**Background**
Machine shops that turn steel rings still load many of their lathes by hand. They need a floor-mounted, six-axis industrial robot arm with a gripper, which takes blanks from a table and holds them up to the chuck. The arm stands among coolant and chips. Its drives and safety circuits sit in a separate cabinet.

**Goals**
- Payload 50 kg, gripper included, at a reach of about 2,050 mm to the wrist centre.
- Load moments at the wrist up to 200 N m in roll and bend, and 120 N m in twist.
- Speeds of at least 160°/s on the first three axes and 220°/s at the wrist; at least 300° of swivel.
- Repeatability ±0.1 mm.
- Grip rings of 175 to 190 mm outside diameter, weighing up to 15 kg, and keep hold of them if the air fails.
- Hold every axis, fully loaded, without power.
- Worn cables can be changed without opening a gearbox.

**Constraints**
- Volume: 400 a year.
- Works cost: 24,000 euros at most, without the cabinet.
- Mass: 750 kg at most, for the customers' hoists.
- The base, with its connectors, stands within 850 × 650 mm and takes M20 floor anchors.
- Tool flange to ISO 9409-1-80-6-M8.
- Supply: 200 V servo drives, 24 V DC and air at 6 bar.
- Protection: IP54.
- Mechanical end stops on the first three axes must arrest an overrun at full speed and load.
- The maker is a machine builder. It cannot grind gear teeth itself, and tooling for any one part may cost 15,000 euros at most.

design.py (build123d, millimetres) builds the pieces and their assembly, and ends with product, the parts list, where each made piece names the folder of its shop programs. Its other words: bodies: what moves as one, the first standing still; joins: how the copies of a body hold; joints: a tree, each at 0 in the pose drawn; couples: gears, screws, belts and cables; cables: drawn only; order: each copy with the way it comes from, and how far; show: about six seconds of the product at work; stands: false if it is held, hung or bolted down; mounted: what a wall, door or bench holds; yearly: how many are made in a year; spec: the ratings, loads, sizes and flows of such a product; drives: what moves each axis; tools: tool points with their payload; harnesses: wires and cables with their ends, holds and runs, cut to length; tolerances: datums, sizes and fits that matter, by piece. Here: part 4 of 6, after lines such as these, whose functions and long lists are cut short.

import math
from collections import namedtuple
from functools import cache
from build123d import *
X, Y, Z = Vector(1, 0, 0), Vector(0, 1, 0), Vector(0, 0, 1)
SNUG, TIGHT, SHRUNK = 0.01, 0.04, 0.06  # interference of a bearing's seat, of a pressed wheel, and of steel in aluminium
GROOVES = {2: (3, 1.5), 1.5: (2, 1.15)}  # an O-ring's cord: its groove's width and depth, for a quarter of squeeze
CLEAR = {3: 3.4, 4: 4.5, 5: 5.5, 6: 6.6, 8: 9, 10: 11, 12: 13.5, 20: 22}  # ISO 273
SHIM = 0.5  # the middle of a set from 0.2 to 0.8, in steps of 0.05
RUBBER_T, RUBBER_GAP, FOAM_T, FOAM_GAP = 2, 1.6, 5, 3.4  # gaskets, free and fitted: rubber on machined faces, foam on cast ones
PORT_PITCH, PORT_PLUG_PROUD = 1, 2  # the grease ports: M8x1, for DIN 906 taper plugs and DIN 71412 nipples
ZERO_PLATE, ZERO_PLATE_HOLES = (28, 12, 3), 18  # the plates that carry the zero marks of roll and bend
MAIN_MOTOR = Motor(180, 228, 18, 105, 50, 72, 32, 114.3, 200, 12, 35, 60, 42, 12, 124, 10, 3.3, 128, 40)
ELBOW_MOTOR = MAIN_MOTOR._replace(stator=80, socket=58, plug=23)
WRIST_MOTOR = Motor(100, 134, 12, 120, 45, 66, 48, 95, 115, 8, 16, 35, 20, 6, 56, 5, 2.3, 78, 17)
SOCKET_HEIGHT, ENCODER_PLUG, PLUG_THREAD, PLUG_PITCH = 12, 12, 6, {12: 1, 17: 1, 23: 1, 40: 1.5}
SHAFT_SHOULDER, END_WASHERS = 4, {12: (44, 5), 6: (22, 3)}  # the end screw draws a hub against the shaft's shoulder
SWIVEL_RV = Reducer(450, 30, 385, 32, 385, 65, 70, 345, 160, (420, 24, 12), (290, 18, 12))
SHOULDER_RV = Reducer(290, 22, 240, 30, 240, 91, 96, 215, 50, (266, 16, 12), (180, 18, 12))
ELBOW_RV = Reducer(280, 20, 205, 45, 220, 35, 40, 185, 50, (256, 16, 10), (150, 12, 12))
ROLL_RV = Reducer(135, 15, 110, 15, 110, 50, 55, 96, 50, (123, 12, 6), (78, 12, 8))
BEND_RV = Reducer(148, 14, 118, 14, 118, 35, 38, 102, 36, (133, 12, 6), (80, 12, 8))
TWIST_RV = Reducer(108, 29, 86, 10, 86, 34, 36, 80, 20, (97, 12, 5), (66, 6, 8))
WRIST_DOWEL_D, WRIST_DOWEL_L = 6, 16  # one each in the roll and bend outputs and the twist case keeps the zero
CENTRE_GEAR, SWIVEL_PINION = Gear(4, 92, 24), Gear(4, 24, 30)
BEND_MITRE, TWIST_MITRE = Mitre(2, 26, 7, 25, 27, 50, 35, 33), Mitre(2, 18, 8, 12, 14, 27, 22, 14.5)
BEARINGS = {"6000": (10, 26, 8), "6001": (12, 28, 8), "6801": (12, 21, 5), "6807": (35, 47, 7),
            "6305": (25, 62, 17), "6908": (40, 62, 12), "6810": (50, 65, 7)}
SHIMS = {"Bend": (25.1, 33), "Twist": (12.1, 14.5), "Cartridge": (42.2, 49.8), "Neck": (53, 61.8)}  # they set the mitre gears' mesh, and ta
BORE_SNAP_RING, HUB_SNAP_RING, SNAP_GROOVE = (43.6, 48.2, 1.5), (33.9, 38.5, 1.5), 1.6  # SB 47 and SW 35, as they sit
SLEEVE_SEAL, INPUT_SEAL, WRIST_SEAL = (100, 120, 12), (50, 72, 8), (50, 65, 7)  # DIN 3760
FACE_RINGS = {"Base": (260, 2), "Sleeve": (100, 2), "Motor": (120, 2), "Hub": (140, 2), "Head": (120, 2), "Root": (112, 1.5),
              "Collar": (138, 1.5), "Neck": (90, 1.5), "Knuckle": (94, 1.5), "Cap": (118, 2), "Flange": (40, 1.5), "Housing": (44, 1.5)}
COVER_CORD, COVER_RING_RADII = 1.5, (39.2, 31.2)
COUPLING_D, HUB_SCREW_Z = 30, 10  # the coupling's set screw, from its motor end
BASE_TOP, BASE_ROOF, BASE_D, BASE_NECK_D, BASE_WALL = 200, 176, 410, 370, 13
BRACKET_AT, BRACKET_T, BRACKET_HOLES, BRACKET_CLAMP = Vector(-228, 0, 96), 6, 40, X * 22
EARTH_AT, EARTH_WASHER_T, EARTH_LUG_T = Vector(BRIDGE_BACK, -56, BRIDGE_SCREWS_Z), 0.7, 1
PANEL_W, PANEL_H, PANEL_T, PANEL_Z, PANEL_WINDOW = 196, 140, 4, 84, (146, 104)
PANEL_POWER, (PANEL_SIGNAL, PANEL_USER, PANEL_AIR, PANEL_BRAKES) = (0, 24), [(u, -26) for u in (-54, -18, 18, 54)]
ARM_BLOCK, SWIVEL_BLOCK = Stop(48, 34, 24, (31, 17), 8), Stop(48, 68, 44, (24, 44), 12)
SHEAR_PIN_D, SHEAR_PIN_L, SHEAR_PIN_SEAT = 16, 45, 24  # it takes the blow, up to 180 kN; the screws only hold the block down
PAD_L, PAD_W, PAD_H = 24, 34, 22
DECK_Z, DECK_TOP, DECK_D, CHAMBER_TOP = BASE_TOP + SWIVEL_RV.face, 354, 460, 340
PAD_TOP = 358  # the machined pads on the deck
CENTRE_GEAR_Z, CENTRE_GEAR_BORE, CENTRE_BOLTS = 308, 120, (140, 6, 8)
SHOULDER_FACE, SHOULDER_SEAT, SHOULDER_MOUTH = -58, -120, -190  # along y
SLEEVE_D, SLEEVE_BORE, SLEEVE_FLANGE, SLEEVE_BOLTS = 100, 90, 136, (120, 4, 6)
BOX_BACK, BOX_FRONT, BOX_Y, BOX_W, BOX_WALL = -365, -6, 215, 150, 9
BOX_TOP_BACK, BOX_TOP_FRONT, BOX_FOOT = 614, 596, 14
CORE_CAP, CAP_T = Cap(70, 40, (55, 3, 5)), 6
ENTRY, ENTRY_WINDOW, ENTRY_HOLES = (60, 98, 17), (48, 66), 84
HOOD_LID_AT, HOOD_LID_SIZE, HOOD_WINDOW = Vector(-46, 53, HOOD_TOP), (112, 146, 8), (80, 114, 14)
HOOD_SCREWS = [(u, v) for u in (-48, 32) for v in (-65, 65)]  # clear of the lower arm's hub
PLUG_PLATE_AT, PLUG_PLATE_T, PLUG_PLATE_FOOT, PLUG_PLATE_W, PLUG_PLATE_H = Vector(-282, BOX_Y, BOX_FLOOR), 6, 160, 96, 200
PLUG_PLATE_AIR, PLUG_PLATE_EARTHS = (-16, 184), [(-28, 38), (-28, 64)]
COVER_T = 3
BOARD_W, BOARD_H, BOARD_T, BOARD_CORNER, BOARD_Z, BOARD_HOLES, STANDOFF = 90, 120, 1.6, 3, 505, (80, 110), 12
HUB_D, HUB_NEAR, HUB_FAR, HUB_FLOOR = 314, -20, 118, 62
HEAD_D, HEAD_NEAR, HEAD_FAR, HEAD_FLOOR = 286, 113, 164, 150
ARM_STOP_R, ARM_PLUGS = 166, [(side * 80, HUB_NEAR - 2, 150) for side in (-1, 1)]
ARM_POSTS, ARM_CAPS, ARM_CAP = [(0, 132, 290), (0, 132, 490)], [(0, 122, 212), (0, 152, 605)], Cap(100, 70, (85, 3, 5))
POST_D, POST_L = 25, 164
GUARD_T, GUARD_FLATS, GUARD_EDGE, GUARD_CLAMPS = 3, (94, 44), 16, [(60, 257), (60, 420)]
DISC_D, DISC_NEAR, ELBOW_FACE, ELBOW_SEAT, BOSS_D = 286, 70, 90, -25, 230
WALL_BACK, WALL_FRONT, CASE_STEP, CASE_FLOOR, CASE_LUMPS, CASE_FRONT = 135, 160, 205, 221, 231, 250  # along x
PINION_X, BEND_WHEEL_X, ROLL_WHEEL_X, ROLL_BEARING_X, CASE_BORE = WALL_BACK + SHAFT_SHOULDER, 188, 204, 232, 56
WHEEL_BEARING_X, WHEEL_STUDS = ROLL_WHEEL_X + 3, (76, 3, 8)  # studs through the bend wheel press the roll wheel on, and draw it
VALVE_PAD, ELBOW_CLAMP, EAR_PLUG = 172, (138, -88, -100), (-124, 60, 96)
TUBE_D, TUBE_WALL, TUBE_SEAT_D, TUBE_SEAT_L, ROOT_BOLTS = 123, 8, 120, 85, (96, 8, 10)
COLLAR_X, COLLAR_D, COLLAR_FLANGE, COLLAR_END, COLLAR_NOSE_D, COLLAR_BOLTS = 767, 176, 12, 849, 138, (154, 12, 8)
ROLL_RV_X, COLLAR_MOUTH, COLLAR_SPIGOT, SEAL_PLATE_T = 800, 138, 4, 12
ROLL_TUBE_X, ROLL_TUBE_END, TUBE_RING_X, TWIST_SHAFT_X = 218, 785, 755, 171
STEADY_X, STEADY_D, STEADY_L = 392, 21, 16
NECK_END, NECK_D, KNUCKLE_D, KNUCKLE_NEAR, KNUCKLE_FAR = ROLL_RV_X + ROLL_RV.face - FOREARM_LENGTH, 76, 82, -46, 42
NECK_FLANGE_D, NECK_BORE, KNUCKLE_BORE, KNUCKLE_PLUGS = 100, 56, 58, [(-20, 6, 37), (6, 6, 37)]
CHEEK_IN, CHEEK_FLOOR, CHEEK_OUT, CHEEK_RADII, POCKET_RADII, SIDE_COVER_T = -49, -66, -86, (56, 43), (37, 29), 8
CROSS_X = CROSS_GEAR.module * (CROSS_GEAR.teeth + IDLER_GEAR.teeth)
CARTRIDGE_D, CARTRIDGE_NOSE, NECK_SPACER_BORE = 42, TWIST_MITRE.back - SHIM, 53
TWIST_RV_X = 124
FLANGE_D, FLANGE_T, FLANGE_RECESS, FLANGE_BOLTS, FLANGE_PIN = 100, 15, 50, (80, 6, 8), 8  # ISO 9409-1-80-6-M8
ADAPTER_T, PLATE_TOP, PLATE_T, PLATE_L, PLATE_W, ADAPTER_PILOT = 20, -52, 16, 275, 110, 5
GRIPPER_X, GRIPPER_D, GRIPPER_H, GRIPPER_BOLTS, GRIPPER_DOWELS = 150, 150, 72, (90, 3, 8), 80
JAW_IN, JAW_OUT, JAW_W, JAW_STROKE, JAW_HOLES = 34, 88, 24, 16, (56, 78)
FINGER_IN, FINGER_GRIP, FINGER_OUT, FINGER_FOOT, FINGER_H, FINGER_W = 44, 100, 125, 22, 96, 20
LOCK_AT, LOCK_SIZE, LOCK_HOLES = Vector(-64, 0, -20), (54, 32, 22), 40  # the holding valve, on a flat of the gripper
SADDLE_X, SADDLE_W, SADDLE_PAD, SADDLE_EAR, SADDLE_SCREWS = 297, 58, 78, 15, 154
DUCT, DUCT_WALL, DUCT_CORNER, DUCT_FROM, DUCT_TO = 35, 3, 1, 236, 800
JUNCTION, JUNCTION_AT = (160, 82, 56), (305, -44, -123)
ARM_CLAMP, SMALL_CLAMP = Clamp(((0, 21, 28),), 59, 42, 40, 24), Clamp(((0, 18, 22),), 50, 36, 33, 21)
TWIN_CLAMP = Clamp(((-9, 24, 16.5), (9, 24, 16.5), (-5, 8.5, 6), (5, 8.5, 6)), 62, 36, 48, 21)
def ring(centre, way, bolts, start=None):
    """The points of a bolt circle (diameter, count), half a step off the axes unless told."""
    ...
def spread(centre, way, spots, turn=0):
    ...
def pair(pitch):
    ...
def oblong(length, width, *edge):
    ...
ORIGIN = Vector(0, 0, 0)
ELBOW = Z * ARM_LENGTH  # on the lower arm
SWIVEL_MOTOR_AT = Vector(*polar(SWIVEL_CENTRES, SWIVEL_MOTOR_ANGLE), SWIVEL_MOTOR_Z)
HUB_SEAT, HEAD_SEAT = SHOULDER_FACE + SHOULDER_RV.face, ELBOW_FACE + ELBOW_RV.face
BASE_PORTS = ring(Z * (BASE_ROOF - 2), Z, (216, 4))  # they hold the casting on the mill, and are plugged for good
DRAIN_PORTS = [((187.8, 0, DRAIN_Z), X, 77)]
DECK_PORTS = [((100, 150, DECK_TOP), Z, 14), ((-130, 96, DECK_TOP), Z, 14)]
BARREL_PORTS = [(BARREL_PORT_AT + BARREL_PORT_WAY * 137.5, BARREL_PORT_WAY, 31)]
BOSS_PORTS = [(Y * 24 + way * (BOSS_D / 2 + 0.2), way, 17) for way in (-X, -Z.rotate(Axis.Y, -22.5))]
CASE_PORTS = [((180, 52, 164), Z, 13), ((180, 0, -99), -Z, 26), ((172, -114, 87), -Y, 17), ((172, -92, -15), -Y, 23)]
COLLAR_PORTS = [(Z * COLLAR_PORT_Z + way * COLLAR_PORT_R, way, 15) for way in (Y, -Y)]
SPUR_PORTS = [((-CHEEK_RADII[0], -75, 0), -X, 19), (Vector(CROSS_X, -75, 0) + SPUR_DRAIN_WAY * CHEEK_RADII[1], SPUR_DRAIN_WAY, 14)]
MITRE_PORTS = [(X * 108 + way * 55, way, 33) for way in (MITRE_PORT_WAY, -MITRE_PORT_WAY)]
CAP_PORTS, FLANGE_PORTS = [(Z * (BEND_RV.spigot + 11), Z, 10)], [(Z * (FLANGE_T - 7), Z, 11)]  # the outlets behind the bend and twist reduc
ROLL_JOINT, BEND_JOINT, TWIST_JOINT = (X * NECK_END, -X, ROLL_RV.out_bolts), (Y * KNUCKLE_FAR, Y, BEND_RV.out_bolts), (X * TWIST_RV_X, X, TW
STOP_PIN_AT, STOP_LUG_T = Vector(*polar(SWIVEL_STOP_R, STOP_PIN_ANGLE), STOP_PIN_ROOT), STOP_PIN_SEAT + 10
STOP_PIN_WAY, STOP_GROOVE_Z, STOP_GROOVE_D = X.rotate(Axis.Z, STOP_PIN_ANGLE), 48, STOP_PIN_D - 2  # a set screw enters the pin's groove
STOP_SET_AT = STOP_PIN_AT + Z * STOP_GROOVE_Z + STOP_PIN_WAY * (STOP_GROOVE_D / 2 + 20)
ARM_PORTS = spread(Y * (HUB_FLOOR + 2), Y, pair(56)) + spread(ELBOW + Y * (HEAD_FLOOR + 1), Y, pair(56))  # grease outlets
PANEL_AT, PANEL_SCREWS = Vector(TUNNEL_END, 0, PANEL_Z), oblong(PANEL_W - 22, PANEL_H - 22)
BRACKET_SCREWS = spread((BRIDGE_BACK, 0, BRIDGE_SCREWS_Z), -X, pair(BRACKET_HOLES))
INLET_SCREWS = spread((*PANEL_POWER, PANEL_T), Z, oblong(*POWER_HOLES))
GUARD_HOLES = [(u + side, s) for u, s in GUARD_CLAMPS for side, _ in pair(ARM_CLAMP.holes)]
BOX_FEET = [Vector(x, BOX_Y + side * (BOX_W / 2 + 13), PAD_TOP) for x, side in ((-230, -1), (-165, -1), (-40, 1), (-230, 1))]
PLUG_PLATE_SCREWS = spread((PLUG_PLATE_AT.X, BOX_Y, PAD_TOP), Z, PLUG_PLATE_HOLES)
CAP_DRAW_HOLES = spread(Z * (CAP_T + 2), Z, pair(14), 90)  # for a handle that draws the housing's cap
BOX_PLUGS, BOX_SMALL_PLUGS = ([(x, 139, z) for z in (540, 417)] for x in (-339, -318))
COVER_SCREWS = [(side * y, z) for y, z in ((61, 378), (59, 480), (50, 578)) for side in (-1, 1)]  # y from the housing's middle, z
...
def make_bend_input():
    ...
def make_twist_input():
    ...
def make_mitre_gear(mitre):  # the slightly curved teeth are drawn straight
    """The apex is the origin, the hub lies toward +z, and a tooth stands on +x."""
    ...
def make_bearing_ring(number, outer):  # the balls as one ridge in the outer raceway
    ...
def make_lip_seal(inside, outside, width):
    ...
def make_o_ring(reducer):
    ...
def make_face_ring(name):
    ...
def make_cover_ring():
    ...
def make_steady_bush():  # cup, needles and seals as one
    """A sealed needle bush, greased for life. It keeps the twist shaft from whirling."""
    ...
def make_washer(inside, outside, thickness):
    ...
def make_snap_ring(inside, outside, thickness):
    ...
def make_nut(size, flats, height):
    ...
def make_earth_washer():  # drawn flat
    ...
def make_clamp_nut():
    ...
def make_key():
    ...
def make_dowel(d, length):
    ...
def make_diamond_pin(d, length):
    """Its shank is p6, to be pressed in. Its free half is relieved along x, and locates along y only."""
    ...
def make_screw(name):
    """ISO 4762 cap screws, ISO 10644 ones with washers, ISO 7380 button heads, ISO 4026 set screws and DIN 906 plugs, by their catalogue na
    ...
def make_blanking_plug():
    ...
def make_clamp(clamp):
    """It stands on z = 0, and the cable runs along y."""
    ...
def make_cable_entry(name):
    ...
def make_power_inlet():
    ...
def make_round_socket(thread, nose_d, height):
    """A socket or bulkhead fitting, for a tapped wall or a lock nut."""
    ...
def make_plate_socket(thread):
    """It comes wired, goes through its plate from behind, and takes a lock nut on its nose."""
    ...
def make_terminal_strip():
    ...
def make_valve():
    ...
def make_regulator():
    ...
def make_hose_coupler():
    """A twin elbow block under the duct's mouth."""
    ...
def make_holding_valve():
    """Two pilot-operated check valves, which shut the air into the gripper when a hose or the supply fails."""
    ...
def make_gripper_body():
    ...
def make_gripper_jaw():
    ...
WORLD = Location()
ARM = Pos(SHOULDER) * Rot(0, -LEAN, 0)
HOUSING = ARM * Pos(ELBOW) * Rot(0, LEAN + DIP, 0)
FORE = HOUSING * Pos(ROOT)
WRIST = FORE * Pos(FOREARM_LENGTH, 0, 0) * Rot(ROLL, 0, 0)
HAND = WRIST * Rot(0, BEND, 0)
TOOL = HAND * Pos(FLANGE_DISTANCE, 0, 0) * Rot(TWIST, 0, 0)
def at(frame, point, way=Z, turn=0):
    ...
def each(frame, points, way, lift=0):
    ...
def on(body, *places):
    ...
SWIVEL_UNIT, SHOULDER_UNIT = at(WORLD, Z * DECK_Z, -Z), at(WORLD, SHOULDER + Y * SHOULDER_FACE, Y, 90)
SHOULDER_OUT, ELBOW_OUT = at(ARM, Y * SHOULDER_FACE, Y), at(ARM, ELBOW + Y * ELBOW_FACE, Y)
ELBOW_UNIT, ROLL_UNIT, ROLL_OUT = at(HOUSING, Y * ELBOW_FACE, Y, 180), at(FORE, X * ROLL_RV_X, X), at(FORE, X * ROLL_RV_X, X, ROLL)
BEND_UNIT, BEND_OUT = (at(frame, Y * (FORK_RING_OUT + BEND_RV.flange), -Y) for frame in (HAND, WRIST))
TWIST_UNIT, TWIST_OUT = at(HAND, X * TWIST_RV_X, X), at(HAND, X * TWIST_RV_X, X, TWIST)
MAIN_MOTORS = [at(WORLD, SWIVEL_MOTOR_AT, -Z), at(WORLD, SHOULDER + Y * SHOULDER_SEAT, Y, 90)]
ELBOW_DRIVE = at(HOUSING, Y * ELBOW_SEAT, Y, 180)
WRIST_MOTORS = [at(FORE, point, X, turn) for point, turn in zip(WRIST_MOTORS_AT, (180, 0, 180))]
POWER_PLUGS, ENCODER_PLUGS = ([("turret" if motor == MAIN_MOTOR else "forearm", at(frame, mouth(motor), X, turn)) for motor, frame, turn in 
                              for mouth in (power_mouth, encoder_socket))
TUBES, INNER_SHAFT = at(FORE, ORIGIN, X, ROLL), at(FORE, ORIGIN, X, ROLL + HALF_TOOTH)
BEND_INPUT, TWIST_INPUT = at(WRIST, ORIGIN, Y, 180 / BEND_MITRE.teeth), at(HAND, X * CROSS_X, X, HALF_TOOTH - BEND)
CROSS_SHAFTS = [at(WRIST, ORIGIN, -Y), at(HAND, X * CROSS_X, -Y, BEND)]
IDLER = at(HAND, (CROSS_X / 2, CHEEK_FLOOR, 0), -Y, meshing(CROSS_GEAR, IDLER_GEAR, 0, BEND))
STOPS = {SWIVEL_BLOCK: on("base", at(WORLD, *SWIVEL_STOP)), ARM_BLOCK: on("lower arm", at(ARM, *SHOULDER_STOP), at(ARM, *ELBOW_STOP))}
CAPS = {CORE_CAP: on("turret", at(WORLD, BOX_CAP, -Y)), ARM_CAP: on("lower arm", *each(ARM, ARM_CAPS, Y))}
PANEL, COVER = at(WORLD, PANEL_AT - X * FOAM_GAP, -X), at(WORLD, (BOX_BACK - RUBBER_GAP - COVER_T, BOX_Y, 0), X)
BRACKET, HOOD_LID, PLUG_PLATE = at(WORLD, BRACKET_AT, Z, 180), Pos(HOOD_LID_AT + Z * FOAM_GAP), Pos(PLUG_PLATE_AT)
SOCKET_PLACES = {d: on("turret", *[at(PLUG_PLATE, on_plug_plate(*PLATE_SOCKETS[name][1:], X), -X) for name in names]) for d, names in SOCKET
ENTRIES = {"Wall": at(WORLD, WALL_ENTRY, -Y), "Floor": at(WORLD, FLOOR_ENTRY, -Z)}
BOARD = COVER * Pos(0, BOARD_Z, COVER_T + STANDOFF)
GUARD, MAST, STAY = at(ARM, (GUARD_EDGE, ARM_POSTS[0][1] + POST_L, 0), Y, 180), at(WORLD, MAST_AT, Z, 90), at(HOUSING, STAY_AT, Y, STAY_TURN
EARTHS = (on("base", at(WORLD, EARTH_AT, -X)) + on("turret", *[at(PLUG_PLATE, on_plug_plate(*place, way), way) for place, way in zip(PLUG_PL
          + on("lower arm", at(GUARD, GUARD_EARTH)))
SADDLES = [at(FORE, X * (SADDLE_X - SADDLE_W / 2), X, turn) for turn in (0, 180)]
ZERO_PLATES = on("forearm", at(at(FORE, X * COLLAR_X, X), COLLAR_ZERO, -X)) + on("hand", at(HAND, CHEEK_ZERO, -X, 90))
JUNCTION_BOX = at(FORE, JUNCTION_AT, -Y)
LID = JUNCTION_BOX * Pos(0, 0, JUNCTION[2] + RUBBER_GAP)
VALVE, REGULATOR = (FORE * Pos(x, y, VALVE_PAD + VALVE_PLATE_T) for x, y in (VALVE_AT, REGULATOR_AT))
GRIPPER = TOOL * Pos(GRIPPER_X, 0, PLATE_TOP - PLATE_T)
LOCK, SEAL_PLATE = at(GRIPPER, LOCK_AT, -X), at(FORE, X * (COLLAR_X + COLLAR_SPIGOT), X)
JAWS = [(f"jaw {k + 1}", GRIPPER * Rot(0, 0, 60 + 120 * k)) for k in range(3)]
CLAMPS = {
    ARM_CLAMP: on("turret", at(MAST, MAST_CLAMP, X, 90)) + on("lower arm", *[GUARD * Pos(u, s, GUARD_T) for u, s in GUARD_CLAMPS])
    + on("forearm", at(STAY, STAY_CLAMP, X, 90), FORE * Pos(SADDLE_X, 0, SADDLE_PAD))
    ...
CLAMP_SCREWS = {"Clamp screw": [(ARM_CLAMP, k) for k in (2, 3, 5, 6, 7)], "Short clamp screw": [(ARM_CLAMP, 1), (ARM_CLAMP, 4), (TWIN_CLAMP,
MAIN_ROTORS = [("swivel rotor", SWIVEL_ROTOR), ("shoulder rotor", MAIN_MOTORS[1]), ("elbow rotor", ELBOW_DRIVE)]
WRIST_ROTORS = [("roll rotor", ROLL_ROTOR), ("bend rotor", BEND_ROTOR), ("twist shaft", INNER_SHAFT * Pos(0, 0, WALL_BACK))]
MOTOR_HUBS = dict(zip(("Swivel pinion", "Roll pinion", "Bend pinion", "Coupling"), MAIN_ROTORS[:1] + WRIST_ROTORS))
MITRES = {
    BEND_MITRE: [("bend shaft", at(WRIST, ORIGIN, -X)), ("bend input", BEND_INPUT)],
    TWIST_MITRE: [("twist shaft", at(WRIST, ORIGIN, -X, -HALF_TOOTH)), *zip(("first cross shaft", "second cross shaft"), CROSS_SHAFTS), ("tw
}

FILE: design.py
GREASE_PORTS = [("turret", WORLD, DECK_PORTS + BARREL_PORTS), ("base", WORLD, DRAIN_PORTS), ("forearm", HOUSING, BOSS_PORTS), ("forearm", FORE, CASE_PORTS),
                ("forearm", at(FORE, X * COLLAR_X, X), COLLAR_PORTS), ("hand", HAND, SPUR_PORTS + MITRE_PORTS),
                ("hand", at(BEND_UNIT, ORIGIN, -Z), CAP_PORTS), ("tool", at(TOOL, X * -FLANGE_T, X), FLANGE_PORTS)]
# The faces that carry O-rings, looking out of the groove
RING_FACES = {
    "Base": ("base", at(WORLD, Z * BASE_TOP)), "Sleeve": ("base", at(WORLD, Z * BASE_ROOF, -Z)), "Motor": ("turret", at(WORLD, SWIVEL_MOTOR_AT)),
    "Hub": ("lower arm", at(ARM, Y * HUB_SEAT, -Y)), "Head": ("lower arm", at(ARM, ELBOW + Y * HEAD_SEAT, -Y)),
    "Root": ("forearm", at(FORE, X * CASE_FRONT, X)), "Collar": ("forearm", at(FORE, X * COLLAR_X, -X)),
    "Neck": ("wrist", at(WRIST, X * NECK_END, -X)), "Knuckle": ("wrist", at(WRIST, Y * KNUCKLE_FAR, Y)),
    "Cap": ("hand", BEND_UNIT), "Flange": ("tool", at(TOOL, X * -FLANGE_T, -X)), "Housing": CAPS[CORE_CAP][0],
}
# Bearings: name, number, then for each copy the bodies of its inner and outer ring and its place
BALL_BEARINGS = [
    ("Roll bearing", "6908", [("roll shaft", "forearm", TUBES * Pos(0, 0, ROLL_BEARING_X))]),
    ("Wheel bearing", "6807", [("bend shaft", "roll shaft", TUBES * Pos(0, 0, WHEEL_BEARING_X))]),
    ("Neck bearing", "6305", [("bend shaft", "wrist", at(WRIST, X * -BEND_MITRE.back, -X))]),
    ("Nose bearing", "6801", [("twist shaft", "bend shaft", at(WRIST, X * -BEND_MITRE.front, -X))]),
    ("Cross bearing", "6001", [(inner, outer, frame * Pos(0, 0, z)) for inner, outer, frame in zip(("first cross shaft", "second cross shaft"), ("wrist", "hand"), CROSS_SHAFTS)
                               for z in (CARTRIDGE_NOSE, -CHEEK_FLOOR - BEARINGS["6001"][2])]),
    ("Idler bearing", "6000", [("hand", "idler", IDLER * Pos(0, 0, 5))]),
    ("Cheek bearing", "6810", [("wrist", "hand", at(HAND, Y * (CHEEK_FLOOR + 1), Y))]),
]


def key_at(frame, d, z):
    return frame * Pos(d / 2, 0, z)


def raised(rows, height):
    return [(body, frame * Pos(0, 0, height)) for body, frame in rows]


def shaft_ends(rotors, motor, washers=0):
    return raised(rotors, SHAFT_SHOULDER + hub_seat(motor) + washers * END_WASHERS[motor.end_screw][1])


def motor_screws(motor, *frames):
    return [place for frame in frames for place in each(frame, motor_bolts(motor, ORIGIN, Z), -Z, motor.plate)]


def clamp_screws(name):
    rows = [(clamp, *CLAMPS[clamp][k - 1]) for clamp, k in CLAMP_SCREWS[name]]
    return [(body, place) for clamp, body, frame in rows for place in each(frame, clamp_holes(clamp, ORIGIN, Z), Z, clamp.grip)]


def block_screws(block):
    return [(body, place) for body, frame in STOPS[block] for place in each(frame, oblong(*block.holes), Z, stop_grip(block))]


def in_groove(face, cord):
    return face * Pos(0, 0, cord / 2 - GROOVES[cord][1])


def o_ring(frame, reducer):
    return frame * Pos(0, 0, seal_groove(reducer)[1])


# Cap screws are class 12.9. All screws and plugs are set with medium thread lock, which also seals those that reach grease.
# Torques in N m: in iron and steel M12 128, M10 73, M8 37, M6 15; in or on aluminium M12 70, M10 55, M8 25, M6 10, M5 6.
# Through the wrist reducers, with two diameters of thread: M8 30, M6 14, M5 8. At a friction of 0.12 they hold 1.6 times the peak torques.
# The screws that carry the arm on aluminium have hardened washers, and press it with 150 MPa at most.
SCREWS = {
    "Hub screw": ("ISO4026 M6x6", on("twist shaft", at(INNER_SHAFT, (0, WRIST_MOTOR.shaft_d / 2 + 6, PINION_X + HUB_SCREW_Z), Y))),
    "Main end screw": ("ISO4762 M12x25", shaft_ends(MAIN_ROTORS, MAIN_MOTOR, 1)),
    "Wrist end screw": ("ISO4762 M6x16", shaft_ends(WRIST_ROTORS[:2], WRIST_MOTOR, 1)),
    "Grease plug": ("DIN906 M8x8", [(body, at(frame, Vector(place) + way * PORT_PLUG_PROUD, way)) for body, frame, ports in GREASE_PORTS for place, way, _ in ports]),
    "Earth screw": ("ISO4762 M6x12", raised(EARTHS, EARTH_WASHER_T + EARTH_LUG_T)),
    "Stop pin screw": ("ISO4026 M10x20", on("turret", at(WORLD, STOP_SET_AT, STOP_PIN_WAY))),
    "Centre gear screw": ("ISO7380 M8x40", on("centre gear", *each(WORLD, ring(Z * CENTRE_GEAR_Z, Z, CENTRE_BOLTS), Z, CENTRE_GEAR.width))),
    "Swivel case screw": ("ISO4762 M12x45", on("turret", *each(SWIVEL_UNIT, ring(ORIGIN, Z, SWIVEL_RV.case_bolts), Z, SWIVEL_RV.flange))),
    "Swivel output screw": ("ISO4762 M12x45", on("base", *each(WORLD, ring(Z * BASE_ROOF, -Z, SWIVEL_RV.out_bolts), -Z))),
    "Sleeve screw": ("ISO4762 M6x16", on("base", *each(WORLD, ring(Z * BASE_ROOF, Z, SLEEVE_BOLTS), -Z, 8))),
    "Housing screw": ("ISO4762 M10x35", on("turret", *each(WORLD, BOX_FEET, Z, BOX_FOOT))),
    "Shoulder case screw": ("ISO4762 M12x40", on("turret", *each(SHOULDER_UNIT, ring(ORIGIN, Z, SHOULDER_RV.case_bolts), Z, SHOULDER_RV.flange))),
    "Shoulder output screw": ("ISO4762 M12x45", on("lower arm", *each(ARM, ring(Y * HUB_FLOOR, Y, SHOULDER_RV.out_bolts), Y))),
    "Elbow case screw": ("ISO10644 M10x40", on("forearm", *each(HOUSING, ELBOW_BOLTS, -Y))),
    "Elbow output screw": ("ISO4762 M12x40", on("lower arm", *each(ARM, ring(ELBOW + Y * HEAD_FLOOR, Y, ELBOW_RV.out_bolts), Y))),
    "Main motor screw": ("ISO4762 M12x35", on("turret", *motor_screws(MAIN_MOTOR, *MAIN_MOTORS)) + on("forearm", *motor_screws(ELBOW_MOTOR, ELBOW_DRIVE))),

    "Wrist motor screw": ("ISO4762 M8x25", on("forearm", *motor_screws(WRIST_MOTOR, *WRIST_MOTORS))),
    "Gear case screw": ("ISO10644 M8x60", on("forearm", *each(FORE, CASE_BOLTS, X, CASE_STEP))),
    "Forearm screw": ("ISO10644 M10x40", on("forearm", *each(FORE, ring(X * CASE_FRONT, X, ROOT_BOLTS), -X, 18))),
    "Collar screw": ("ISO10644 M8x30", on("forearm", *[at(FORE, p - X * DUCT_REST_T * (k in (2, 3)), -X) for k, p in enumerate(ring(DUCT_REST_AT, X, COLLAR_BOLTS))])),
    "Roll case screw": ("ISO4762 M6x30", on("forearm", *each(ROLL_UNIT, ring(ORIGIN, Z, ROLL_RV.case_bolts), -Z))),
    "Roll output screw": ("ISO4762 M8x80", on("wrist", *each(ROLL_OUT, ring(ORIGIN, Z, ROLL_RV.out_bolts), -Z, ROLL_RV.spigot - 8))),
    "Bend case screw": ("ISO4762 M6x40", on("hand", *each(BEND_UNIT, ring(ORIGIN, Z, BEND_RV.case_bolts), -Z, 12))),
    "Bend output screw": ("ISO4762 M8x60", on("wrist", *each(BEND_OUT, ring(ORIGIN, Z, BEND_RV.out_bolts), -Z, BEND_RV.spigot - 8))),
    "Twist case screw": ("ISO4762 M5x40", on("hand", *each(TWIST_UNIT, ring(ORIGIN, Z, TWIST_RV.case_bolts), Z, TWIST_RV.flange))),
    "Flange screw": ("ISO4762 M8x20", on("tool", *each(TOOL, ring(X * -FLANGE_T, X, TWIST_RV.out_bolts, 90)[1:], X, 6))),
    "Side cover screw": ("ISO4762 M5x12", on("hand", *each(HAND, spread(Y * CHEEK_OUT, -Y, SIDE_COVER_SCREWS), -Y, 3))),
    "Plug screw": ("ISO7380 M8x8", on("wrist", *each(WRIST, KNUCKLE_PLUGS, Z)) + on("turret", *each(WORLD, BOX_PLUGS, -Y))
                   + on("base", *each(WORLD, BASE_PORTS, -Z)) + on("lower arm", *each(ARM, ARM_PORTS, Y)) + on("forearm", at(HOUSING, EAR_PLUG, -Y))),
    "Small plug screw": ("ISO7380 M6x6", on("turret", *each(WORLD, BOX_SMALL_PLUGS, -Y))),
    "Hood screw": ("ISO4762 M5x16", on("turret", *each(HOOD_LID, HOOD_SCREWS, Z, COVER_T))),
    "Entry screw": ("ISO4762 M5x25", on("turret", *[place for frame in ENTRIES.values() for place in each(frame, spread(ORIGIN, Z, pair(ENTRY_HOLES), 90), Z, ENTRY[2])])),
    "Plug plate screw": ("ISO4762 M6x20", on("turret", *each(WORLD, PLUG_PLATE_SCREWS, -Z))),
    "Bracket screw": ("ISO4762 M8x20", on("base", *each(WORLD, BRACKET_SCREWS, -X, BRACKET_T))),
    "Stop screw": ("ISO4762 M8x30", block_screws(ARM_BLOCK)),
    "Swivel stop screw": ("ISO4762 M12x55", block_screws(SWIVEL_BLOCK)),
    "Cap screw": ("ISO4762 M5x8", [(body, place) for cap, rows in CAPS.items() for body, frame in rows for place in each(frame, ring(ORIGIN, Z, cap.bolts), Z, 2)]),
    "Cap plug screw": ("ISO7380 M5x6", on("turret", *each(CAPS[CORE_CAP][0][1], CAP_DRAW_HOLES, Z))),
    "Zero plate screw": ("ISO7380 M3x8", [(body, place) for body, frame in ZERO_PLATES for place in each(frame, pair(ZERO_PLATE_HOLES), Z, ZERO_PLATE[2])]),
    "Cover screw": ("ISO4762 M6x12", on("turret", *each(COVER, COVER_SCREWS, -Z))),
    "Board screw": ("ISO4762 M3x6", on("turret", *each(BOARD, oblong(*BOARD_HOLES), -Z, STANDOFF + COVER_T), *each(BOARD, oblong(*BOARD_HOLES), Z, BOARD_T))),
    "Panel screw": ("ISO4762 M6x16", on("base", *each(PANEL, PANEL_SCREWS, Z, PANEL_T))),
    "Inlet screw": ("ISO4762 M4x8", on("base", *each(PANEL, INLET_SCREWS, Z, 4))),
    "Post stud": ("ISO4026 M10x30", on("lower arm", *each(ARM, ARM_POSTS, Y, 15))),
    "Guard screw": ("ISO4762 M10x20", on("lower arm", *each(ARM, ARM_POSTS, Y, POST_L + GUARD_T))),
    "Mast screw": ("ISO4762 M8x20", on("turret", *each(MAST, MAST_HOLES, Z, MAST_T))),
    "Stay screw": ("ISO4762 M8x20", on("forearm", *each(STAY, STAY_HOLES, Z, STAY_T))),
    "Clamp screw": ("ISO4762 M6x35", clamp_screws("Clamp screw")),
    "Short clamp screw": ("ISO4762 M6x30", clamp_screws("Short clamp screw")),
    "Saddle screw": ("ISO4762 M6x30", on("forearm", *[at(frame, (-SADDLE_SCREWS / 2, SADDLE_EAR, SADDLE_W / 2), Y) for frame in SADDLES])),
    "Hanger screw": ("ISO4762 M6x12", on("forearm", *each(FORE, HANGER_SCREWS, Z, -SADDLE_PAD), *each(FORE, clamp_holes(ARM_CLAMP, X * SADDLE_X, Z), -Z, SADDLE_PAD + HANGER_T))),
    "Lid screw": ("ISO4762 M5x12", on("forearm", *each(LID, pair(TERMINAL_HOLES) + LID_SCREWS, Z, LID_T))),
    "Valve plate screw": ("ISO4762 M6x16", on("forearm", *each(FORE, VALVE_PLATE_SCREWS, Z, VALVE_PAD + VALVE_PLATE_T))),
    "Valve screw": ("ISO4762 M5x20", on("forearm", *each(VALVE, pair(VALVE_HOLES), Z, VALVE_FOOT), *each(REGULATOR, pair(VALVE_HOLES), Z, VALVE_FOOT))),
    "Duct screw": ("ISO4762 M5x16", on("forearm", *each(FORE, DUCT_SCREWS, Z, VALVE_PLATE_T))),
    "Rest screw": ("ISO4762 M5x12", on("forearm", *each(FORE, DUCT_REST_SCREWS, -Z, DUCT_REST_T))),
    "Coupler screw": ("ISO4762 M5x25", on("forearm", *each(FORE, COUPLER_SCREWS, -Z, 16))),
    "Adapter screw": ("ISO4762 M8x25", on("tool", *each(TOOL, ring(ORIGIN, X, FLANGE_BOLTS, 0), X, ADAPTER_T - 9))),
    "Plate screw": ("ISO4762 M8x30", on("tool", *each(TOOL, [(ADAPTER_T / 2, y, PLATE_TOP) for y in PLATE_SCREWS], -Z, PLATE_T))),
    "Gripper screw": ("ISO4762 M8x20", on("tool", *each(GRIPPER, ring(ORIGIN, Z, GRIPPER_BOLTS, 0), Z, 7))),
    "Holding valve screw": ("ISO4762 M5x30", on("tool", *each(LOCK, pair(LOCK_HOLES), Z, LOCK_SIZE[2]))),
    "Finger screw": ("ISO4762 M8x25", [(body, at(frame, (x, 0, 7 - GRIPPER_H - FINGER_FOOT), -Z)) for body, frame in JAWS for x in JAW_HOLES]),
}

PLACES = {
    "Base": on("base", WORLD),
    "Turret": on("turret", WORLD),
    "Turret housing": on("turret", WORLD),
    "Lower arm": on("lower arm", ARM),
    "Elbow housing": on("forearm", HOUSING),
    "Gear case": on("forearm", FORE),
    "Forearm": on("forearm", at(FORE, X * CASE_FRONT, X)),
    "Collar": on("forearm", at(FORE, X * COLLAR_X, X)),
    "Seal plate": on("forearm", SEAL_PLATE),
    "Wrist body": on("wrist", WRIST),
    "Tilting housing": on("hand", HAND),
    "Bend cap": on("hand", at(BEND_UNIT, ORIGIN, -Z)),
    "Side cover": on("hand", at(HAND, Y * CHEEK_OUT, -Y)),
    "Tool flange": on("tool", at(TOOL, X * -FLANGE_T, X)),
    "Centre gear": on("centre gear", Pos(0, 0, CENTRE_GEAR_Z)),
    **{name: raised([rotor], SHAFT_SHOULDER) for name, rotor in MOTOR_HUBS.items()},
    "Roll wheel": on("roll shaft", TUBES * Pos(0, 0, ROLL_WHEEL_X)),
    "Bend wheel": on("bend shaft", TUBES * Pos(0, 0, BEND_WHEEL_X)),
    "Roll tube": on("roll shaft", TUBES),
    "Bend tube": on("bend shaft", TUBES),
    "Twist shaft": on("twist shaft", INNER_SHAFT),
    "Steady bush": on("bend shaft", TUBES * Pos(0, 0, STEADY_X)),
    "Neck spacer": on("wrist", at(WRIST, ORIGIN, X)),
    "Cartridge": list(zip(("wrist", "hand"), CROSS_SHAFTS)),
    "Cross shaft": list(zip(("first cross shaft", "second cross shaft"), CROSS_SHAFTS)),
    "Idler": on("idler", IDLER * Pos(0, 0, 2)),
    "Idler pin": on("hand", IDLER),
    "Cable sleeve": on("base", WORLD),
    "Hood lid": on("turret", HOOD_LID),
    "Plug plate": on("turret", PLUG_PLATE),
    "Harness bracket": on("base", BRACKET),
    "Stop block": STOPS[ARM_BLOCK],
    "Swivel stop": STOPS[SWIVEL_BLOCK],
    "Stop pad": [(body, frame * Pos(u, 0, block.height - PAD_H / 2 - 1)) for block, rows in STOPS.items() for body, frame in rows for u, _ in pair(block.length + PAD_L)],
    "Zero plate": ZERO_PLATES,
    "Core cap": CAPS[CORE_CAP],
    "Arm cap": CAPS[ARM_CAP],
    "End cover": on("turret", COVER),
    "Cover gasket": on("turret", at(WORLD, (BOX_BACK - RUBBER_T, BOX_Y, 0), X)),
    "Lid gasket": on("forearm", JUNCTION_BOX * Pos(0, 0, JUNCTION[2])),
    "Panel gasket": on("base", at(WORLD, PANEL_AT, -X)),
    "Hood gasket": on("turret", Pos(HOOD_LID_AT)),
    "Deck gasket": on("turret", Pos(0, 0, PAD_TOP)),
    "Encoder board": on("turret", BOARD),
    "Connector panel": on("base", PANEL),
    "Guard post": on("lower arm", *each(ARM, ARM_POSTS, Y)),
    "Cable guard": on("lower arm", GUARD),
    "Cable mast": on("turret", MAST),
    "Cable stay": on("forearm", STAY),
    "Saddle": on("forearm", *SADDLES),
    "Hanger": on("forearm", FORE * Pos(0, 0, -SADDLE_PAD - HANGER_T)),
    "Junction box": on("forearm", JUNCTION_BOX),
    "Junction lid": on("forearm", LID),
    "Valve plate": on("forearm", FORE * Pos(0, 0, VALVE_PAD)),
    "Duct": on("forearm", FORE),
    "Duct nut": on("forearm", *each(FORE, [DUCT_TOP_AT], -Z, DUCT_WALL), *each(FORE, [DUCT_FOOT_AT, COUPLER_AT], Z, DUCT_WALL)),
    "Duct rest": on("forearm", at(FORE, DUCT_REST_AT, -X, -90)),
    "Adapter": on("tool", at(TOOL, X * -ADAPTER_PILOT, X)),
    "Gripper plate": on("tool", TOOL * Pos(0, 0, PLATE_TOP - PLATE_T)),
    "Finger": [(body, at(frame, (0, FINGER_W / 2, -GRIPPER_H - 2), -Y)) for body, frame in JAWS],
    **{f"Main motor {part}": on("turret", *MAIN_MOTORS) for part in ("stator", "brake", "encoder")},
    **{f"Elbow motor {part}": on("forearm", ELBOW_DRIVE) for part in ("stator", "brake", "encoder")},
    **{f"Wrist motor {part}": on("forearm", *WRIST_MOTORS) for part in ("stator", "brake", "encoder")},
    "Main motor rotor": MAIN_ROTORS[:2],
    "Elbow motor rotor": MAIN_ROTORS[2:],
    "Wrist motor rotor": WRIST_ROTORS,
    "Main end washer": shaft_ends(MAIN_ROTORS[:1], MAIN_MOTOR),
    "Wrist end washer": shaft_ends(WRIST_ROTORS[:2], WRIST_MOTOR),
    "Main plug": POWER_PLUGS[:2],
    "Elbow plug": POWER_PLUGS[2:3],
    "Wrist plug": POWER_PLUGS[3:],
    "Encoder plug": ENCODER_PLUGS,
    "Swivel reducer case": on("turret", SWIVEL_UNIT),
    "Swivel reducer carrier": on("base", SWIVEL_UNIT),
    "Swivel reducer input": on("centre gear", SWIVEL_UNIT),
    "Shoulder reducer case": on("turret", SHOULDER_UNIT),
    "Shoulder reducer carrier": on("lower arm", SHOULDER_OUT),
    "Shoulder reducer input": on("shoulder rotor", SHOULDER_UNIT),
    "Elbow reducer case": on("forearm", ELBOW_UNIT),
    "Elbow reducer carrier": on("lower arm", ELBOW_OUT),
    "Elbow reducer input": on("elbow rotor", ELBOW_UNIT),
    "Roll reducer case": on("forearm", ROLL_UNIT),
    "Roll reducer carrier": on("wrist", ROLL_OUT),
    "Roll reducer input": on("roll shaft", ROLL_OUT),
    "Bend reducer case": on("hand", BEND_UNIT),
    "Bend reducer carrier": on("wrist", BEND_OUT),
    "Bend reducer input": on("bend input", BEND_OUT * Rot(0, 0, -180 / BEND_MITRE.teeth)),
    "Twist reducer case": on("hand", TWIST_UNIT),
    "Twist reducer carrier": on("tool", TWIST_OUT),
    "Twist reducer input": on("twist input", TWIST_INPUT * Pos(0, 0, TWIST_RV_X - CROSS_X)),
    "Swivel O-ring": on("turret", o_ring(SWIVEL_UNIT, SWIVEL_RV)),
    "Shoulder O-ring": on("turret", o_ring(SHOULDER_UNIT, SHOULDER_RV)),
    "Elbow O-ring": on("forearm", o_ring(ELBOW_UNIT, ELBOW_RV)),
    "Roll O-ring": on("forearm", o_ring(ROLL_UNIT, ROLL_RV)),
    "Bend O-ring": on("hand", o_ring(BEND_UNIT, BEND_RV)),
    "Twist O-ring": on("hand", o_ring(TWIST_UNIT, TWIST_RV)),
    **{f"{name} O-ring": on(body, in_groove(face, FACE_RINGS[name][1])) for name, (body, face) in RING_FACES.items()},
    "Cover O-ring": on("hand", in_groove(at(HAND, Y * CHEEK_OUT, -Y), COVER_CORD)),
    "Plate O-ring": on("forearm", SEAL_PLATE * Pos(0, 0, 1)),
    "Tube O-ring": on("roll shaft", TUBES * Pos(0, 0, TUBE_RING_X)),
    "Bend mitre gear": MITRES[BEND_MITRE],
    "Twist mitre gear": MITRES[TWIST_MITRE],
    "Bend shim": raised(MITRES[BEND_MITRE], BEND_MITRE.back - SHIM),
    "Twist shim": raised(MITRES[TWIST_MITRE][::3], TWIST_MITRE.back - SHIM),
    "Cartridge shim": raised(zip(("wrist", "hand"), CROSS_SHAFTS), -KNUCKLE_NEAR),
    "Neck shim": on("wrist", at(WRIST, X * (-BEND_MITRE.back - BEARINGS["6305"][2]), -X)),
    "Key": [("roll shaft", key_at(TUBES, *ROLL_KEY)), ("bend shaft", key_at(TUBES, *BEND_KEY)), ("twist shaft", key_at(INNER_SHAFT, *NOSE_KEY)),
            *[(body, key_at(frame, TWIST_MITRE.bore, MITRE_KEY)) for body, frame in MITRES[TWIST_MITRE][1:]],
            ("bend input", key_at(BEND_INPUT, BEND_MITRE.bore, BEND_MITRE_KEY))],
    **{f"{name} inner ring": [(inner, place) for inner, _, place in rows] for name, _, rows in BALL_BEARINGS},
    **{f"{name} outer ring": [(outer, place) for _, outer, place in rows] for name, _, rows in BALL_BEARINGS},
    "Bore snap ring": on("roll shaft", at(TUBES, Z * WHEEL_BEARING_X, -Z)),
    "Hub snap ring": on("bend shaft", at(TUBES, Z * (WHEEL_BEARING_X + BEARINGS["6807"][2]))),
    "Sleeve seal": on("turret", at(WORLD, Z * (CHAMBER_TOP + SLEEVE_SEAL[2] + 1), -Z)),
    "Input seal": [("turret", MAIN_MOTORS[1] * Pos(0, 0, 11)), ("forearm", ELBOW_DRIVE * Pos(0, 0, 11)),
                   ("forearm", SEAL_PLATE * Pos(0, 0, SEAL_PLATE_T - INPUT_SEAL[2] - 1))],
    "Wrist seal": on("hand", at(HAND, Y * (CHEEK_IN - 1), -Y)),
    "Stop pin": on("turret", Pos(STOP_PIN_AT)),
    "Shear pin": raised(STOPS[SWIVEL_BLOCK] + STOPS[ARM_BLOCK], -SHEAR_PIN_SEAT),
    "Dowel": on("forearm", *each(FORE, CASE_DOWELS[:1], X, WALL_FRONT - 8))
    + on("tool", *each(GRIPPER, spread(ORIGIN, Z, pair(GRIPPER_DOWELS), 90), Z, -8), at(TOOL, (ADAPTER_T / 2, PLATE_PINS[0], PLATE_TOP - 10))),
    "Wrist dowel": [(body, at(frame, dowel_place(centre, way, bolts) - way * WRIST_DOWEL_L / 2, way))
                    for body, frame, (centre, way, bolts) in (("wrist", WRIST, ROLL_JOINT), ("wrist", WRIST, BEND_JOINT), ("hand", HAND, TWIST_JOINT))],
    "Diamond pin": on("forearm", *each(FORE, CASE_DOWELS[1:], X, WALL_FRONT - 8)) + on("tool", at(TOOL, (-8, 0, FLANGE_BOLTS[0] / 2), X, 90))
    + on("forearm", *each(FORE, [(CASE_FRONT, ROOT_PIN_R, 0), (COLLAR_X, COLLAR_PIN_R, 0)], X, -8))
    + on("tool", at(TOOL, (ADAPTER_T / 2, PLATE_PINS[1], PLATE_TOP - 10), Z, 90)),
    "Blanking plug": on("lower arm", *each(ARM, ARM_PLUGS, -Y)),
    "Arm clamp": CLAMPS[ARM_CLAMP],
    "Twin clamp": CLAMPS[TWIN_CLAMP],
    "Small clamp": CLAMPS[SMALL_CLAMP],
    **{f"{name} cable entry": on("turret", frame) for name, frame in ENTRIES.items()},
    "Standoff": on("turret", *each(BOARD, oblong(*BOARD_HOLES), -Z)),
    "Power inlet": on("base", PANEL * Pos(*PANEL_POWER, PANEL_T)),
    "Signal socket": on("base", PANEL * Pos(*PANEL_SIGNAL, PANEL_T)),
    "Brake socket": on("base", PANEL * Pos(*PANEL_BRAKES, PANEL_T)),
    "Air bulkhead": on("base", PANEL * Pos(*PANEL_AIR, PANEL_T)) + on("turret", at(PLUG_PLATE, on_plug_plate(*PLUG_PLATE_AIR, -X), -X)),
    "User socket": on("base", PANEL * Pos(*PANEL_USER, PANEL_T)) + on("forearm", at(JUNCTION_BOX, JUNCTION_SOCKETS[0], -X)),
    "Valve socket": on("forearm", at(JUNCTION_BOX, JUNCTION_SOCKETS[1], -X)),
    "Signal lock nut": on("base", *each(PANEL, [PANEL_SIGNAL, PANEL_BRAKES], -Z)),
    "Lock nut": on("base", *each(PANEL, [PANEL_USER, PANEL_AIR], -Z)) + on("turret", at(PLUG_PLATE, on_plug_plate(*PLUG_PLATE_AIR, X), X)),
    **{f"M{d} socket": rows for d, rows in SOCKET_PLACES.items()},
    **{f"M{d} socket nut": raised(rows, PLUG_PLATE_T) for d, rows in SOCKET_PLACES.items()},
    "Earth washer": EARTHS,
    "Clamp nut": on("lower arm", *each(GUARD, GUARD_HOLES, -Z)),
    "Terminal strip": on("forearm", LID),
    "Valve": on("forearm", VALVE),
    "Regulator": on("forearm", REGULATOR),
    "Hose coupler": on("forearm", FORE * Pos(COUPLER_AT)),
    "Holding valve": on("tool", LOCK),
    "Gripper body": on("tool", GRIPPER),
    "Gripper jaw": JAWS,
    **{name: places for name, (_, places) in SCREWS.items()},
}


def placed(name, piece):
    return [place * piece for _, place in PLACES[name]]


def screws(name):
    return placed(name, make_screw(SCREWS[name][0]))


if __name__ == "__main__":
    assembly = Compound(children=[
        *placed("Base", make_base()),  # Base
        *placed("Turret", make_turret()),  # Turret
        *placed("Turret housing", make_turret_housing()),  # Turret housing
        *placed("Lower arm", make_lower_arm()),  # Lower arm
        *placed("Elbow housing", make_elbow_housing()),  # Elbow housing
        *placed("Gear case", make_gear_case()),  # Gear case
        *placed("Forearm", make_forearm()),  # Forearm
        *placed("Collar", make_collar()),  # Collar
        *placed("Seal plate", make_seal_plate()),  # Seal plate
        *placed("Wrist body", make_wrist_body()),  # Wrist body
        *placed("Tilting housing", make_tilting_housing()),  # Tilting housing
        *placed("Bend cap", make_bend_cap()),  # Bend cap
        *placed("Side cover", make_side_cover()),  # Side cover
        *placed("Tool flange", make_tool_flange()),  # Tool flange
        *placed("Centre gear", make_centre_gear()),  # Centre gear
        *placed("Swivel pinion", make_swivel_pinion()),  # Swivel pinion
        *placed("Roll pinion", make_roll_pinion()),  # Roll pinion
        *placed("Bend pinion", make_bend_pinion()),  # Bend pinion
        *placed("Coupling", make_coupling()),  # Coupling
        *placed("Roll wheel", make_roll_wheel()),  # Roll wheel
        *placed("Bend wheel", make_bend_wheel()),  # Bend wheel
        *placed("Roll tube", make_roll_tube()),  # Roll tube
        *placed("Bend tube", make_bend_tube()),  # Bend tube
        *placed("Twist shaft", make_twist_shaft()),  # Twist shaft
        *placed("Steady bush", make_steady_bush()),  # Steady bush
        *placed("Neck spacer", make_neck_spacer()),  # Neck spacer
        *placed("Cartridge", make_cartridge()),  # Cartridge

        *placed("Cross shaft", make_cross_shaft()),  # Cross shaft
        *placed("Idler", make_idler()),  # Idler
        *placed("Idler pin", make_idler_pin()),  # Idler pin
        *placed("Cable sleeve", make_cable_sleeve()),  # Cable sleeve
        *placed("Hood lid", make_hood_lid()),  # Hood lid
        *placed("Plug plate", make_plug_plate()),  # Plug plate
        *placed("Harness bracket", make_harness_bracket()),  # Harness bracket
        *placed("Swivel stop", make_swivel_stop()),  # Swivel stop
        *placed("Stop block", make_stop_block()),  # Stop block
        *placed("Stop pad", make_stop_pad()),  # Stop pad
        *placed("Stop pin", make_stop_pin()),  # Stop pin
        *placed("Zero plate", make_zero_plate()),  # Zero plate
        *placed("Core cap", make_core_cap()),  # Core cap
        *placed("Arm cap", make_arm_cap()),  # Arm cap
        *placed("End cover", make_end_cover()),  # End cover
        *placed("Cover gasket", make_cover_gasket()),  # Cover gasket
        *placed("Lid gasket", make_lid_gasket()),  # Lid gasket
        *placed("Panel gasket", make_panel_gasket()),  # Panel gasket
        *placed("Hood gasket", make_hood_gasket()),  # Hood gasket
        *placed("Deck gasket", make_deck_gasket()),  # Deck gasket
        *placed("Encoder board", make_encoder_board()),  # Encoder board
        *placed("Connector panel", make_connector_panel()),  # Connector panel
        *placed("Guard post", make_guard_post()),  # Guard post
        *placed("Cable guard", make_cable_guard()),  # Cable guard
        *placed("Cable mast", make_cable_mast()),  # Cable mast
        *placed("Cable stay", make_cable_stay()),  # Cable stay
        *placed("Saddle", make_saddle()),  # Saddle
        *placed("Hanger", make_hanger()),  # Hanger
        *placed("Junction box", make_junction_box()),  # Junction box
        *placed("Junction lid", make_junction_lid()),  # Junction lid
        *placed("Valve plate", make_valve_plate()),  # Valve plate
        *placed("Duct", make_duct()),  # Duct
        *placed("Duct nut", make_duct_nut()),  # Duct nut
        *placed("Duct rest", make_duct_rest()),  # Duct rest
        *placed("Adapter", make_adapter()),  # Adapter
        *placed("Gripper plate", make_gripper_plate()),  # Gripper plate
        *placed("Finger", make_finger()),  # Finger
        *placed("Main motor stator", make_motor_stator(MAIN_MOTOR)),  # Main motor stator
        *placed("Main motor brake", make_motor_brake(MAIN_MOTOR)),  # Main motor brake
        *placed("Main motor encoder", make_motor_encoder(MAIN_MOTOR)),  # Main motor encoder
        *placed("Elbow motor stator", make_motor_stator(ELBOW_MOTOR)),  # Elbow motor stator
        *placed("Elbow motor brake", make_motor_brake(ELBOW_MOTOR)),  # Elbow motor brake
        *placed("Elbow motor encoder", make_motor_encoder(ELBOW_MOTOR)),  # Elbow motor encoder
        *placed("Wrist motor stator", make_motor_stator(WRIST_MOTOR)),  # Wrist motor stator
        *placed("Wrist motor brake", make_motor_brake(WRIST_MOTOR)),  # Wrist motor brake
        *placed("Wrist motor encoder", make_motor_encoder(WRIST_MOTOR)),  # Wrist motor encoder
        *placed("Main motor rotor", make_motor_rotor(MAIN_MOTOR)),  # Main motor rotor
        *placed("Elbow motor rotor", make_motor_rotor(ELBOW_MOTOR)),  # Elbow motor rotor
        *placed("Wrist motor rotor", make_motor_rotor(WRIST_MOTOR)),  # Wrist motor rotor
        *placed("Main end washer", make_washer(CLEAR[12], *END_WASHERS[12])),  # Main end washer
        *placed("Wrist end washer", make_washer(CLEAR[6], *END_WASHERS[6])),  # Wrist end washer
        *placed("Main plug", make_angled_plug(MAIN_MOTOR.plug)),  # Main plug
        *placed("Elbow plug", make_angled_plug(ELBOW_MOTOR.plug)),  # Elbow plug
        *placed("Wrist plug", make_angled_plug(WRIST_MOTOR.plug)),  # Wrist plug
        *placed("Encoder plug", make_angled_plug(ENCODER_PLUG)),  # Encoder plug
        *placed("Swivel reducer case", make_reducer_case(SWIVEL_RV)),  # Swivel reducer case
        *placed("Swivel reducer carrier", make_reducer_carrier(SWIVEL_RV)),  # Swivel reducer carrier
        *placed("Swivel reducer input", make_swivel_input()),  # Swivel reducer input
        *placed("Shoulder reducer case", make_reducer_case(SHOULDER_RV)),  # Shoulder reducer case
        *placed("Shoulder reducer carrier", make_reducer_carrier(SHOULDER_RV)),  # Shoulder reducer carrier
        *placed("Shoulder reducer input", make_input_gear(SHOULDER_RV, SHOULDER_SEAT - SHOULDER_FACE)),  # Shoulder reducer input
        *placed("Elbow reducer case", make_reducer_case(ELBOW_RV)),  # Elbow reducer case
        *placed("Elbow reducer carrier", make_reducer_carrier(ELBOW_RV)),  # Elbow reducer carrier
        *placed("Elbow reducer input", make_input_gear(ELBOW_RV, ELBOW_SEAT - ELBOW_FACE)),  # Elbow reducer input
        *placed("Roll reducer case", make_reducer_case(ROLL_RV)),  # Roll reducer case
        *placed("Roll reducer carrier", make_reducer_carrier(ROLL_RV)),  # Roll reducer carrier
        *placed("Roll reducer input", make_roll_input()),  # Roll reducer input
        *placed("Bend reducer case", make_reducer_case(BEND_RV)),  # Bend reducer case
        *placed("Bend reducer carrier", make_reducer_carrier(BEND_RV)),  # Bend reducer carrier
        *placed("Bend reducer input", make_bend_input()),  # Bend reducer input
        *placed("Twist reducer case", make_reducer_case(TWIST_RV)),  # Twist reducer case
        *placed("Twist reducer carrier", make_reducer_carrier(TWIST_RV)),  # Twist reducer carrier
        *placed("Twist reducer input", make_twist_input()),  # Twist reducer input
        *placed("Swivel O-ring", make_o_ring(SWIVEL_RV)),  # Swivel O-ring
        *placed("Shoulder O-ring", make_o_ring(SHOULDER_RV)),  # Shoulder O-ring
        *placed("Elbow O-ring", make_o_ring(ELBOW_RV)),  # Elbow O-ring
        *placed("Roll O-ring", make_o_ring(ROLL_RV)),  # Roll O-ring
        *placed("Bend O-ring", make_o_ring(BEND_RV)),  # Bend O-ring
        *placed("Twist O-ring", make_o_ring(TWIST_RV)),  # Twist O-ring
        *placed("Base O-ring", make_face_ring("Base")),  # Base O-ring
        *placed("Sleeve O-ring", make_face_ring("Sleeve")),  # Sleeve O-ring
        *placed("Motor O-ring", make_face_ring("Motor")),  # Motor O-ring
        *placed("Hub O-ring", make_face_ring("Hub")),  # Hub O-ring
        *placed("Head O-ring", make_face_ring("Head")),  # Head O-ring
        *placed("Root O-ring", make_face_ring("Root")),  # Root O-ring
        *placed("Collar O-ring", make_face_ring("Collar")),  # Collar O-ring
        *placed("Neck O-ring", make_face_ring("Neck")),  # Neck O-ring
        *placed("Knuckle O-ring", make_face_ring("Knuckle")),  # Knuckle O-ring
        *placed("Cap O-ring", make_face_ring("Cap")),  # Cap O-ring
        *placed("Flange O-ring", make_face_ring("Flange")),  # Flange O-ring
        *placed("Housing O-ring", make_face_ring("Housing")),  # Housing O-ring
        *placed("Plate O-ring", make_face_ring("Plate")),  # Plate O-ring
        *placed("Tube O-ring", make_face_ring("Tube")),  # Tube O-ring
        *placed("Cover O-ring", make_cover_ring()),  # Cover O-ring
        *placed("Bend mitre gear", make_mitre_gear(BEND_MITRE)),  # Bend mitre gear
        *placed("Twist mitre gear", make_mitre_gear(TWIST_MITRE)),  # Twist mitre gear
        *placed("Bend shim", make_washer(*SHIMS["Bend"], SHIM)),  # Bend shim
        *placed("Twist shim", make_washer(*SHIMS["Twist"], SHIM)),  # Twist shim
        *placed("Cartridge shim", make_washer(*SHIMS["Cartridge"], SHIM)),  # Cartridge shim
        *placed("Neck shim", make_washer(*SHIMS["Neck"], SHIM)),  # Neck shim
        *placed("Key", make_key()),  # Key
        *placed("Roll bearing inner ring", make_bearing_ring("6908", outer=False)),  # Roll bearing inner ring
        *placed("Wheel bearing inner ring", make_bearing_ring("6807", outer=False)),  # Wheel bearing inner ring
        *placed("Neck bearing inner ring", make_bearing_ring("6305", outer=False)),  # Neck bearing inner ring
        *placed("Nose bearing inner ring", make_bearing_ring("6801", outer=False)),  # Nose bearing inner ring
        *placed("Cross bearing inner ring", make_bearing_ring("6001", outer=False)),  # Cross bearing inner ring
        *placed("Idler bearing inner ring", make_bearing_ring("6000", outer=False)),  # Idler bearing inner ring
        *placed("Cheek bearing inner ring", make_bearing_ring("6810", outer=False)),  # Cheek bearing inner ring
        *placed("Roll bearing outer ring", make_bearing_ring("6908", outer=True)),  # Roll bearing outer ring
        *placed("Wheel bearing outer ring", make_bearing_ring("6807", outer=True)),  # Wheel bearing outer ring
        *placed("Neck bearing outer ring", make_bearing_ring("6305", outer=True)),  # Neck bearing outer ring
        *placed("Nose bearing outer ring", make_bearing_ring("6801", outer=True)),  # Nose bearing outer ring
        *placed("Cross bearing outer ring", make_bearing_ring("6001", outer=True)),  # Cross bearing outer ring
        *placed("Idler bearing outer ring", make_bearing_ring("6000", outer=True)),  # Idler bearing outer ring
        *placed("Cheek bearing outer ring", make_bearing_ring("6810", outer=True)),  # Cheek bearing outer ring
        *placed("Bore snap ring", make_snap_ring(*BORE_SNAP_RING)),  # Bore snap ring
        *placed("Hub snap ring", make_snap_ring(*HUB_SNAP_RING)),  # Hub snap ring
        *placed("Sleeve seal", make_lip_seal(*SLEEVE_SEAL)),  # Sleeve seal
        *placed("Input seal", make_lip_seal(*INPUT_SEAL)),  # Input seal
        *placed("Wrist seal", make_lip_seal(*WRIST_SEAL)),  # Wrist seal
        *placed("Shear pin", make_dowel(SHEAR_PIN_D + SNUG, SHEAR_PIN_L)),  # Shear pin
        *placed("Dowel", make_dowel(8, 16)),  # Dowel
        *placed("Wrist dowel", make_dowel(WRIST_DOWEL_D, WRIST_DOWEL_L)),  # Wrist dowel
        *placed("Diamond pin", make_diamond_pin(8, 16)),  # Diamond pin
        *placed("Blanking plug", make_blanking_plug()),  # Blanking plug
        *placed("Arm clamp", make_clamp(ARM_CLAMP)),  # Arm clamp
        *placed("Twin clamp", make_clamp(TWIN_CLAMP)),  # Twin clamp
        *placed("Small clamp", make_clamp(SMALL_CLAMP)),  # Small clamp
        *placed("Wall cable entry", make_cable_entry("Wall")),  # Wall cable entry
        *placed("Floor cable entry", make_cable_entry("Floor")),  # Floor cable entry
        *placed("Standoff", make_nut(3, 5.5, STANDOFF)),  # Standoff
        *placed("Power inlet", make_power_inlet()),  # Power inlet
        *placed("Signal socket", make_round_socket(20, 23, 22)),  # Signal socket
        *placed("Brake socket", make_round_socket(20, 23, 22)),  # Brake socket
        *placed("Air bulkhead", make_round_socket(16, 14, 16)),  # Air bulkhead
        *placed("User socket", make_round_socket(16, 12, 14)),  # User socket
        *placed("M12 socket", make_plate_socket(12)),  # M12 socket
        *placed("M12 socket nut", make_nut(12, 17, 6)),  # M12 socket nut
        *placed("M17 socket", make_plate_socket(17)),  # M17 socket
        *placed("M17 socket nut", make_nut(17, 22, 6)),  # M17 socket nut
        *placed("M23 socket", make_plate_socket(23)),  # M23 socket
        *placed("M23 socket nut", make_nut(23, 28, 6)),  # M23 socket nut
        *placed("M40 socket", make_plate_socket(40)),  # M40 socket
        *placed("M40 socket nut", make_nut(40, 46, 6)),  # M40 socket nut
        *placed("Valve socket", make_round_socket(16, 12, 14)),  # Valve socket
        *placed("Signal lock nut", make_nut(20, 26, 6)),  # Signal lock nut
        *placed("Lock nut", make_nut(16, 22, 6)),  # Lock nut
        *placed("Earth washer", make_earth_washer()),  # Earth washer
        *placed("Clamp nut", make_clamp_nut()),  # Clamp nut
        *placed("Terminal strip", make_terminal_strip()),  # Terminal strip
        *placed("Valve", make_valve()),  # Valve
        *placed("Regulator", make_regulator()),  # Regulator
        *placed("Hose coupler", make_hose_coupler()),  # Hose coupler
        *placed("Holding valve", make_holding_valve()),  # Holding valve
        *placed("Gripper body", make_gripper_body()),  # Gripper body
        *placed("Gripper jaw", make_gripper_jaw()),  # Gripper jaw
        *screws("Hub screw"),  # Hub screw
        *screws("Main end screw"),  # Main end screw
        *screws("Wrist end screw"),  # Wrist end screw
        *screws("Grease plug"),  # Grease plug
        *screws("Earth screw"),  # Earth screw
        *screws("Stop pin screw"),  # Stop pin screw
        *screws("Centre gear screw"),  # Centre gear screw
        *screws("Swivel case screw"),  # Swivel case screw
        *screws("Swivel output screw"),  # Swivel output screw
        *screws("Sleeve screw"),  # Sleeve screw
        *screws("Housing screw"),  # Housing screw
        *screws("Shoulder case screw"),  # Shoulder case screw
        *screws("Shoulder output screw"),  # Shoulder output screw
        *screws("Elbow case screw"),  # Elbow case screw
        *screws("Elbow output screw"),  # Elbow output screw
        *screws("Main motor screw"),  # Main motor screw
        *screws("Wrist motor screw"),  # Wrist motor screw
        *screws("Gear case screw"),  # Gear case screw
        *screws("Forearm screw"),  # Forearm screw
        *screws("Collar screw"),  # Collar screw
        *screws("Roll case screw"),  # Roll case screw
        *screws("Roll output screw"),  # Roll output screw
        *screws("Bend case screw"),  # Bend case screw
        *screws("Bend output screw"),  # Bend output screw
        *screws("Twist case screw"),  # Twist case screw
        *screws("Flange screw"),  # Flange screw
        *screws("Side cover screw"),  # Side cover screw
        *screws("Plug screw"),  # Plug screw
        *screws("Small plug screw"),  # Small plug screw
        *screws("Hood screw"),  # Hood screw
        *screws("Entry screw"),  # Entry screw
        *screws("Plug plate screw"),  # Plug plate screw
        *screws("Bracket screw"),  # Bracket screw
        *screws("Stop screw"),  # Stop screw
        *screws("Swivel stop screw"),  # Swivel stop screw
        *screws("Cap screw"),  # Cap screw
        *screws("Cap plug screw"),  # Cap plug screw
        *screws("Zero plate screw"),  # Zero plate screw
        *screws("Cover screw"),  # Cover screw
        *screws("Board screw"),  # Board screw
        *screws("Panel screw"),  # Panel screw
        *screws("Inlet screw"),  # Inlet screw
        *screws("Post stud"),  # Post stud
        *screws("Guard screw"),  # Guard screw
        *screws("Mast screw"),  # Mast screw
        *screws("Stay screw"),  # Stay screw
        *screws("Clamp screw"),  # Clamp screw
        *screws("Short clamp screw"),  # Short clamp screw
        *screws("Saddle screw"),  # Saddle screw
        *screws("Hanger screw"),  # Hanger screw
        *screws("Lid screw"),  # Lid screw
        *screws("Valve plate screw"),  # Valve plate screw
        *screws("Valve screw"),  # Valve screw
        *screws("Duct screw"),  # Duct screw
        *screws("Rest screw"),  # Rest screw
        *screws("Coupler screw"),  # Coupler screw
        *screws("Adapter screw"),  # Adapter screw
        *screws("Plate screw"),  # Plate screw
        *screws("Gripper screw"),  # Gripper screw
        *screws("Holding valve screw"),  # Holding valve screw
        *screws("Finger screw"),  # Finger screw
    ])


# ================================================================ The product
ORANGE, BLACK = "#e2600c paint", "#1b1b1e paint"
IRON, CAST_ALUMINIUM, GEAR_STEEL, ALUMINIUM = "ductile iron", "aluminium A356", "case-hardening steel 16MnCr5", "aluminium 6061-T6"
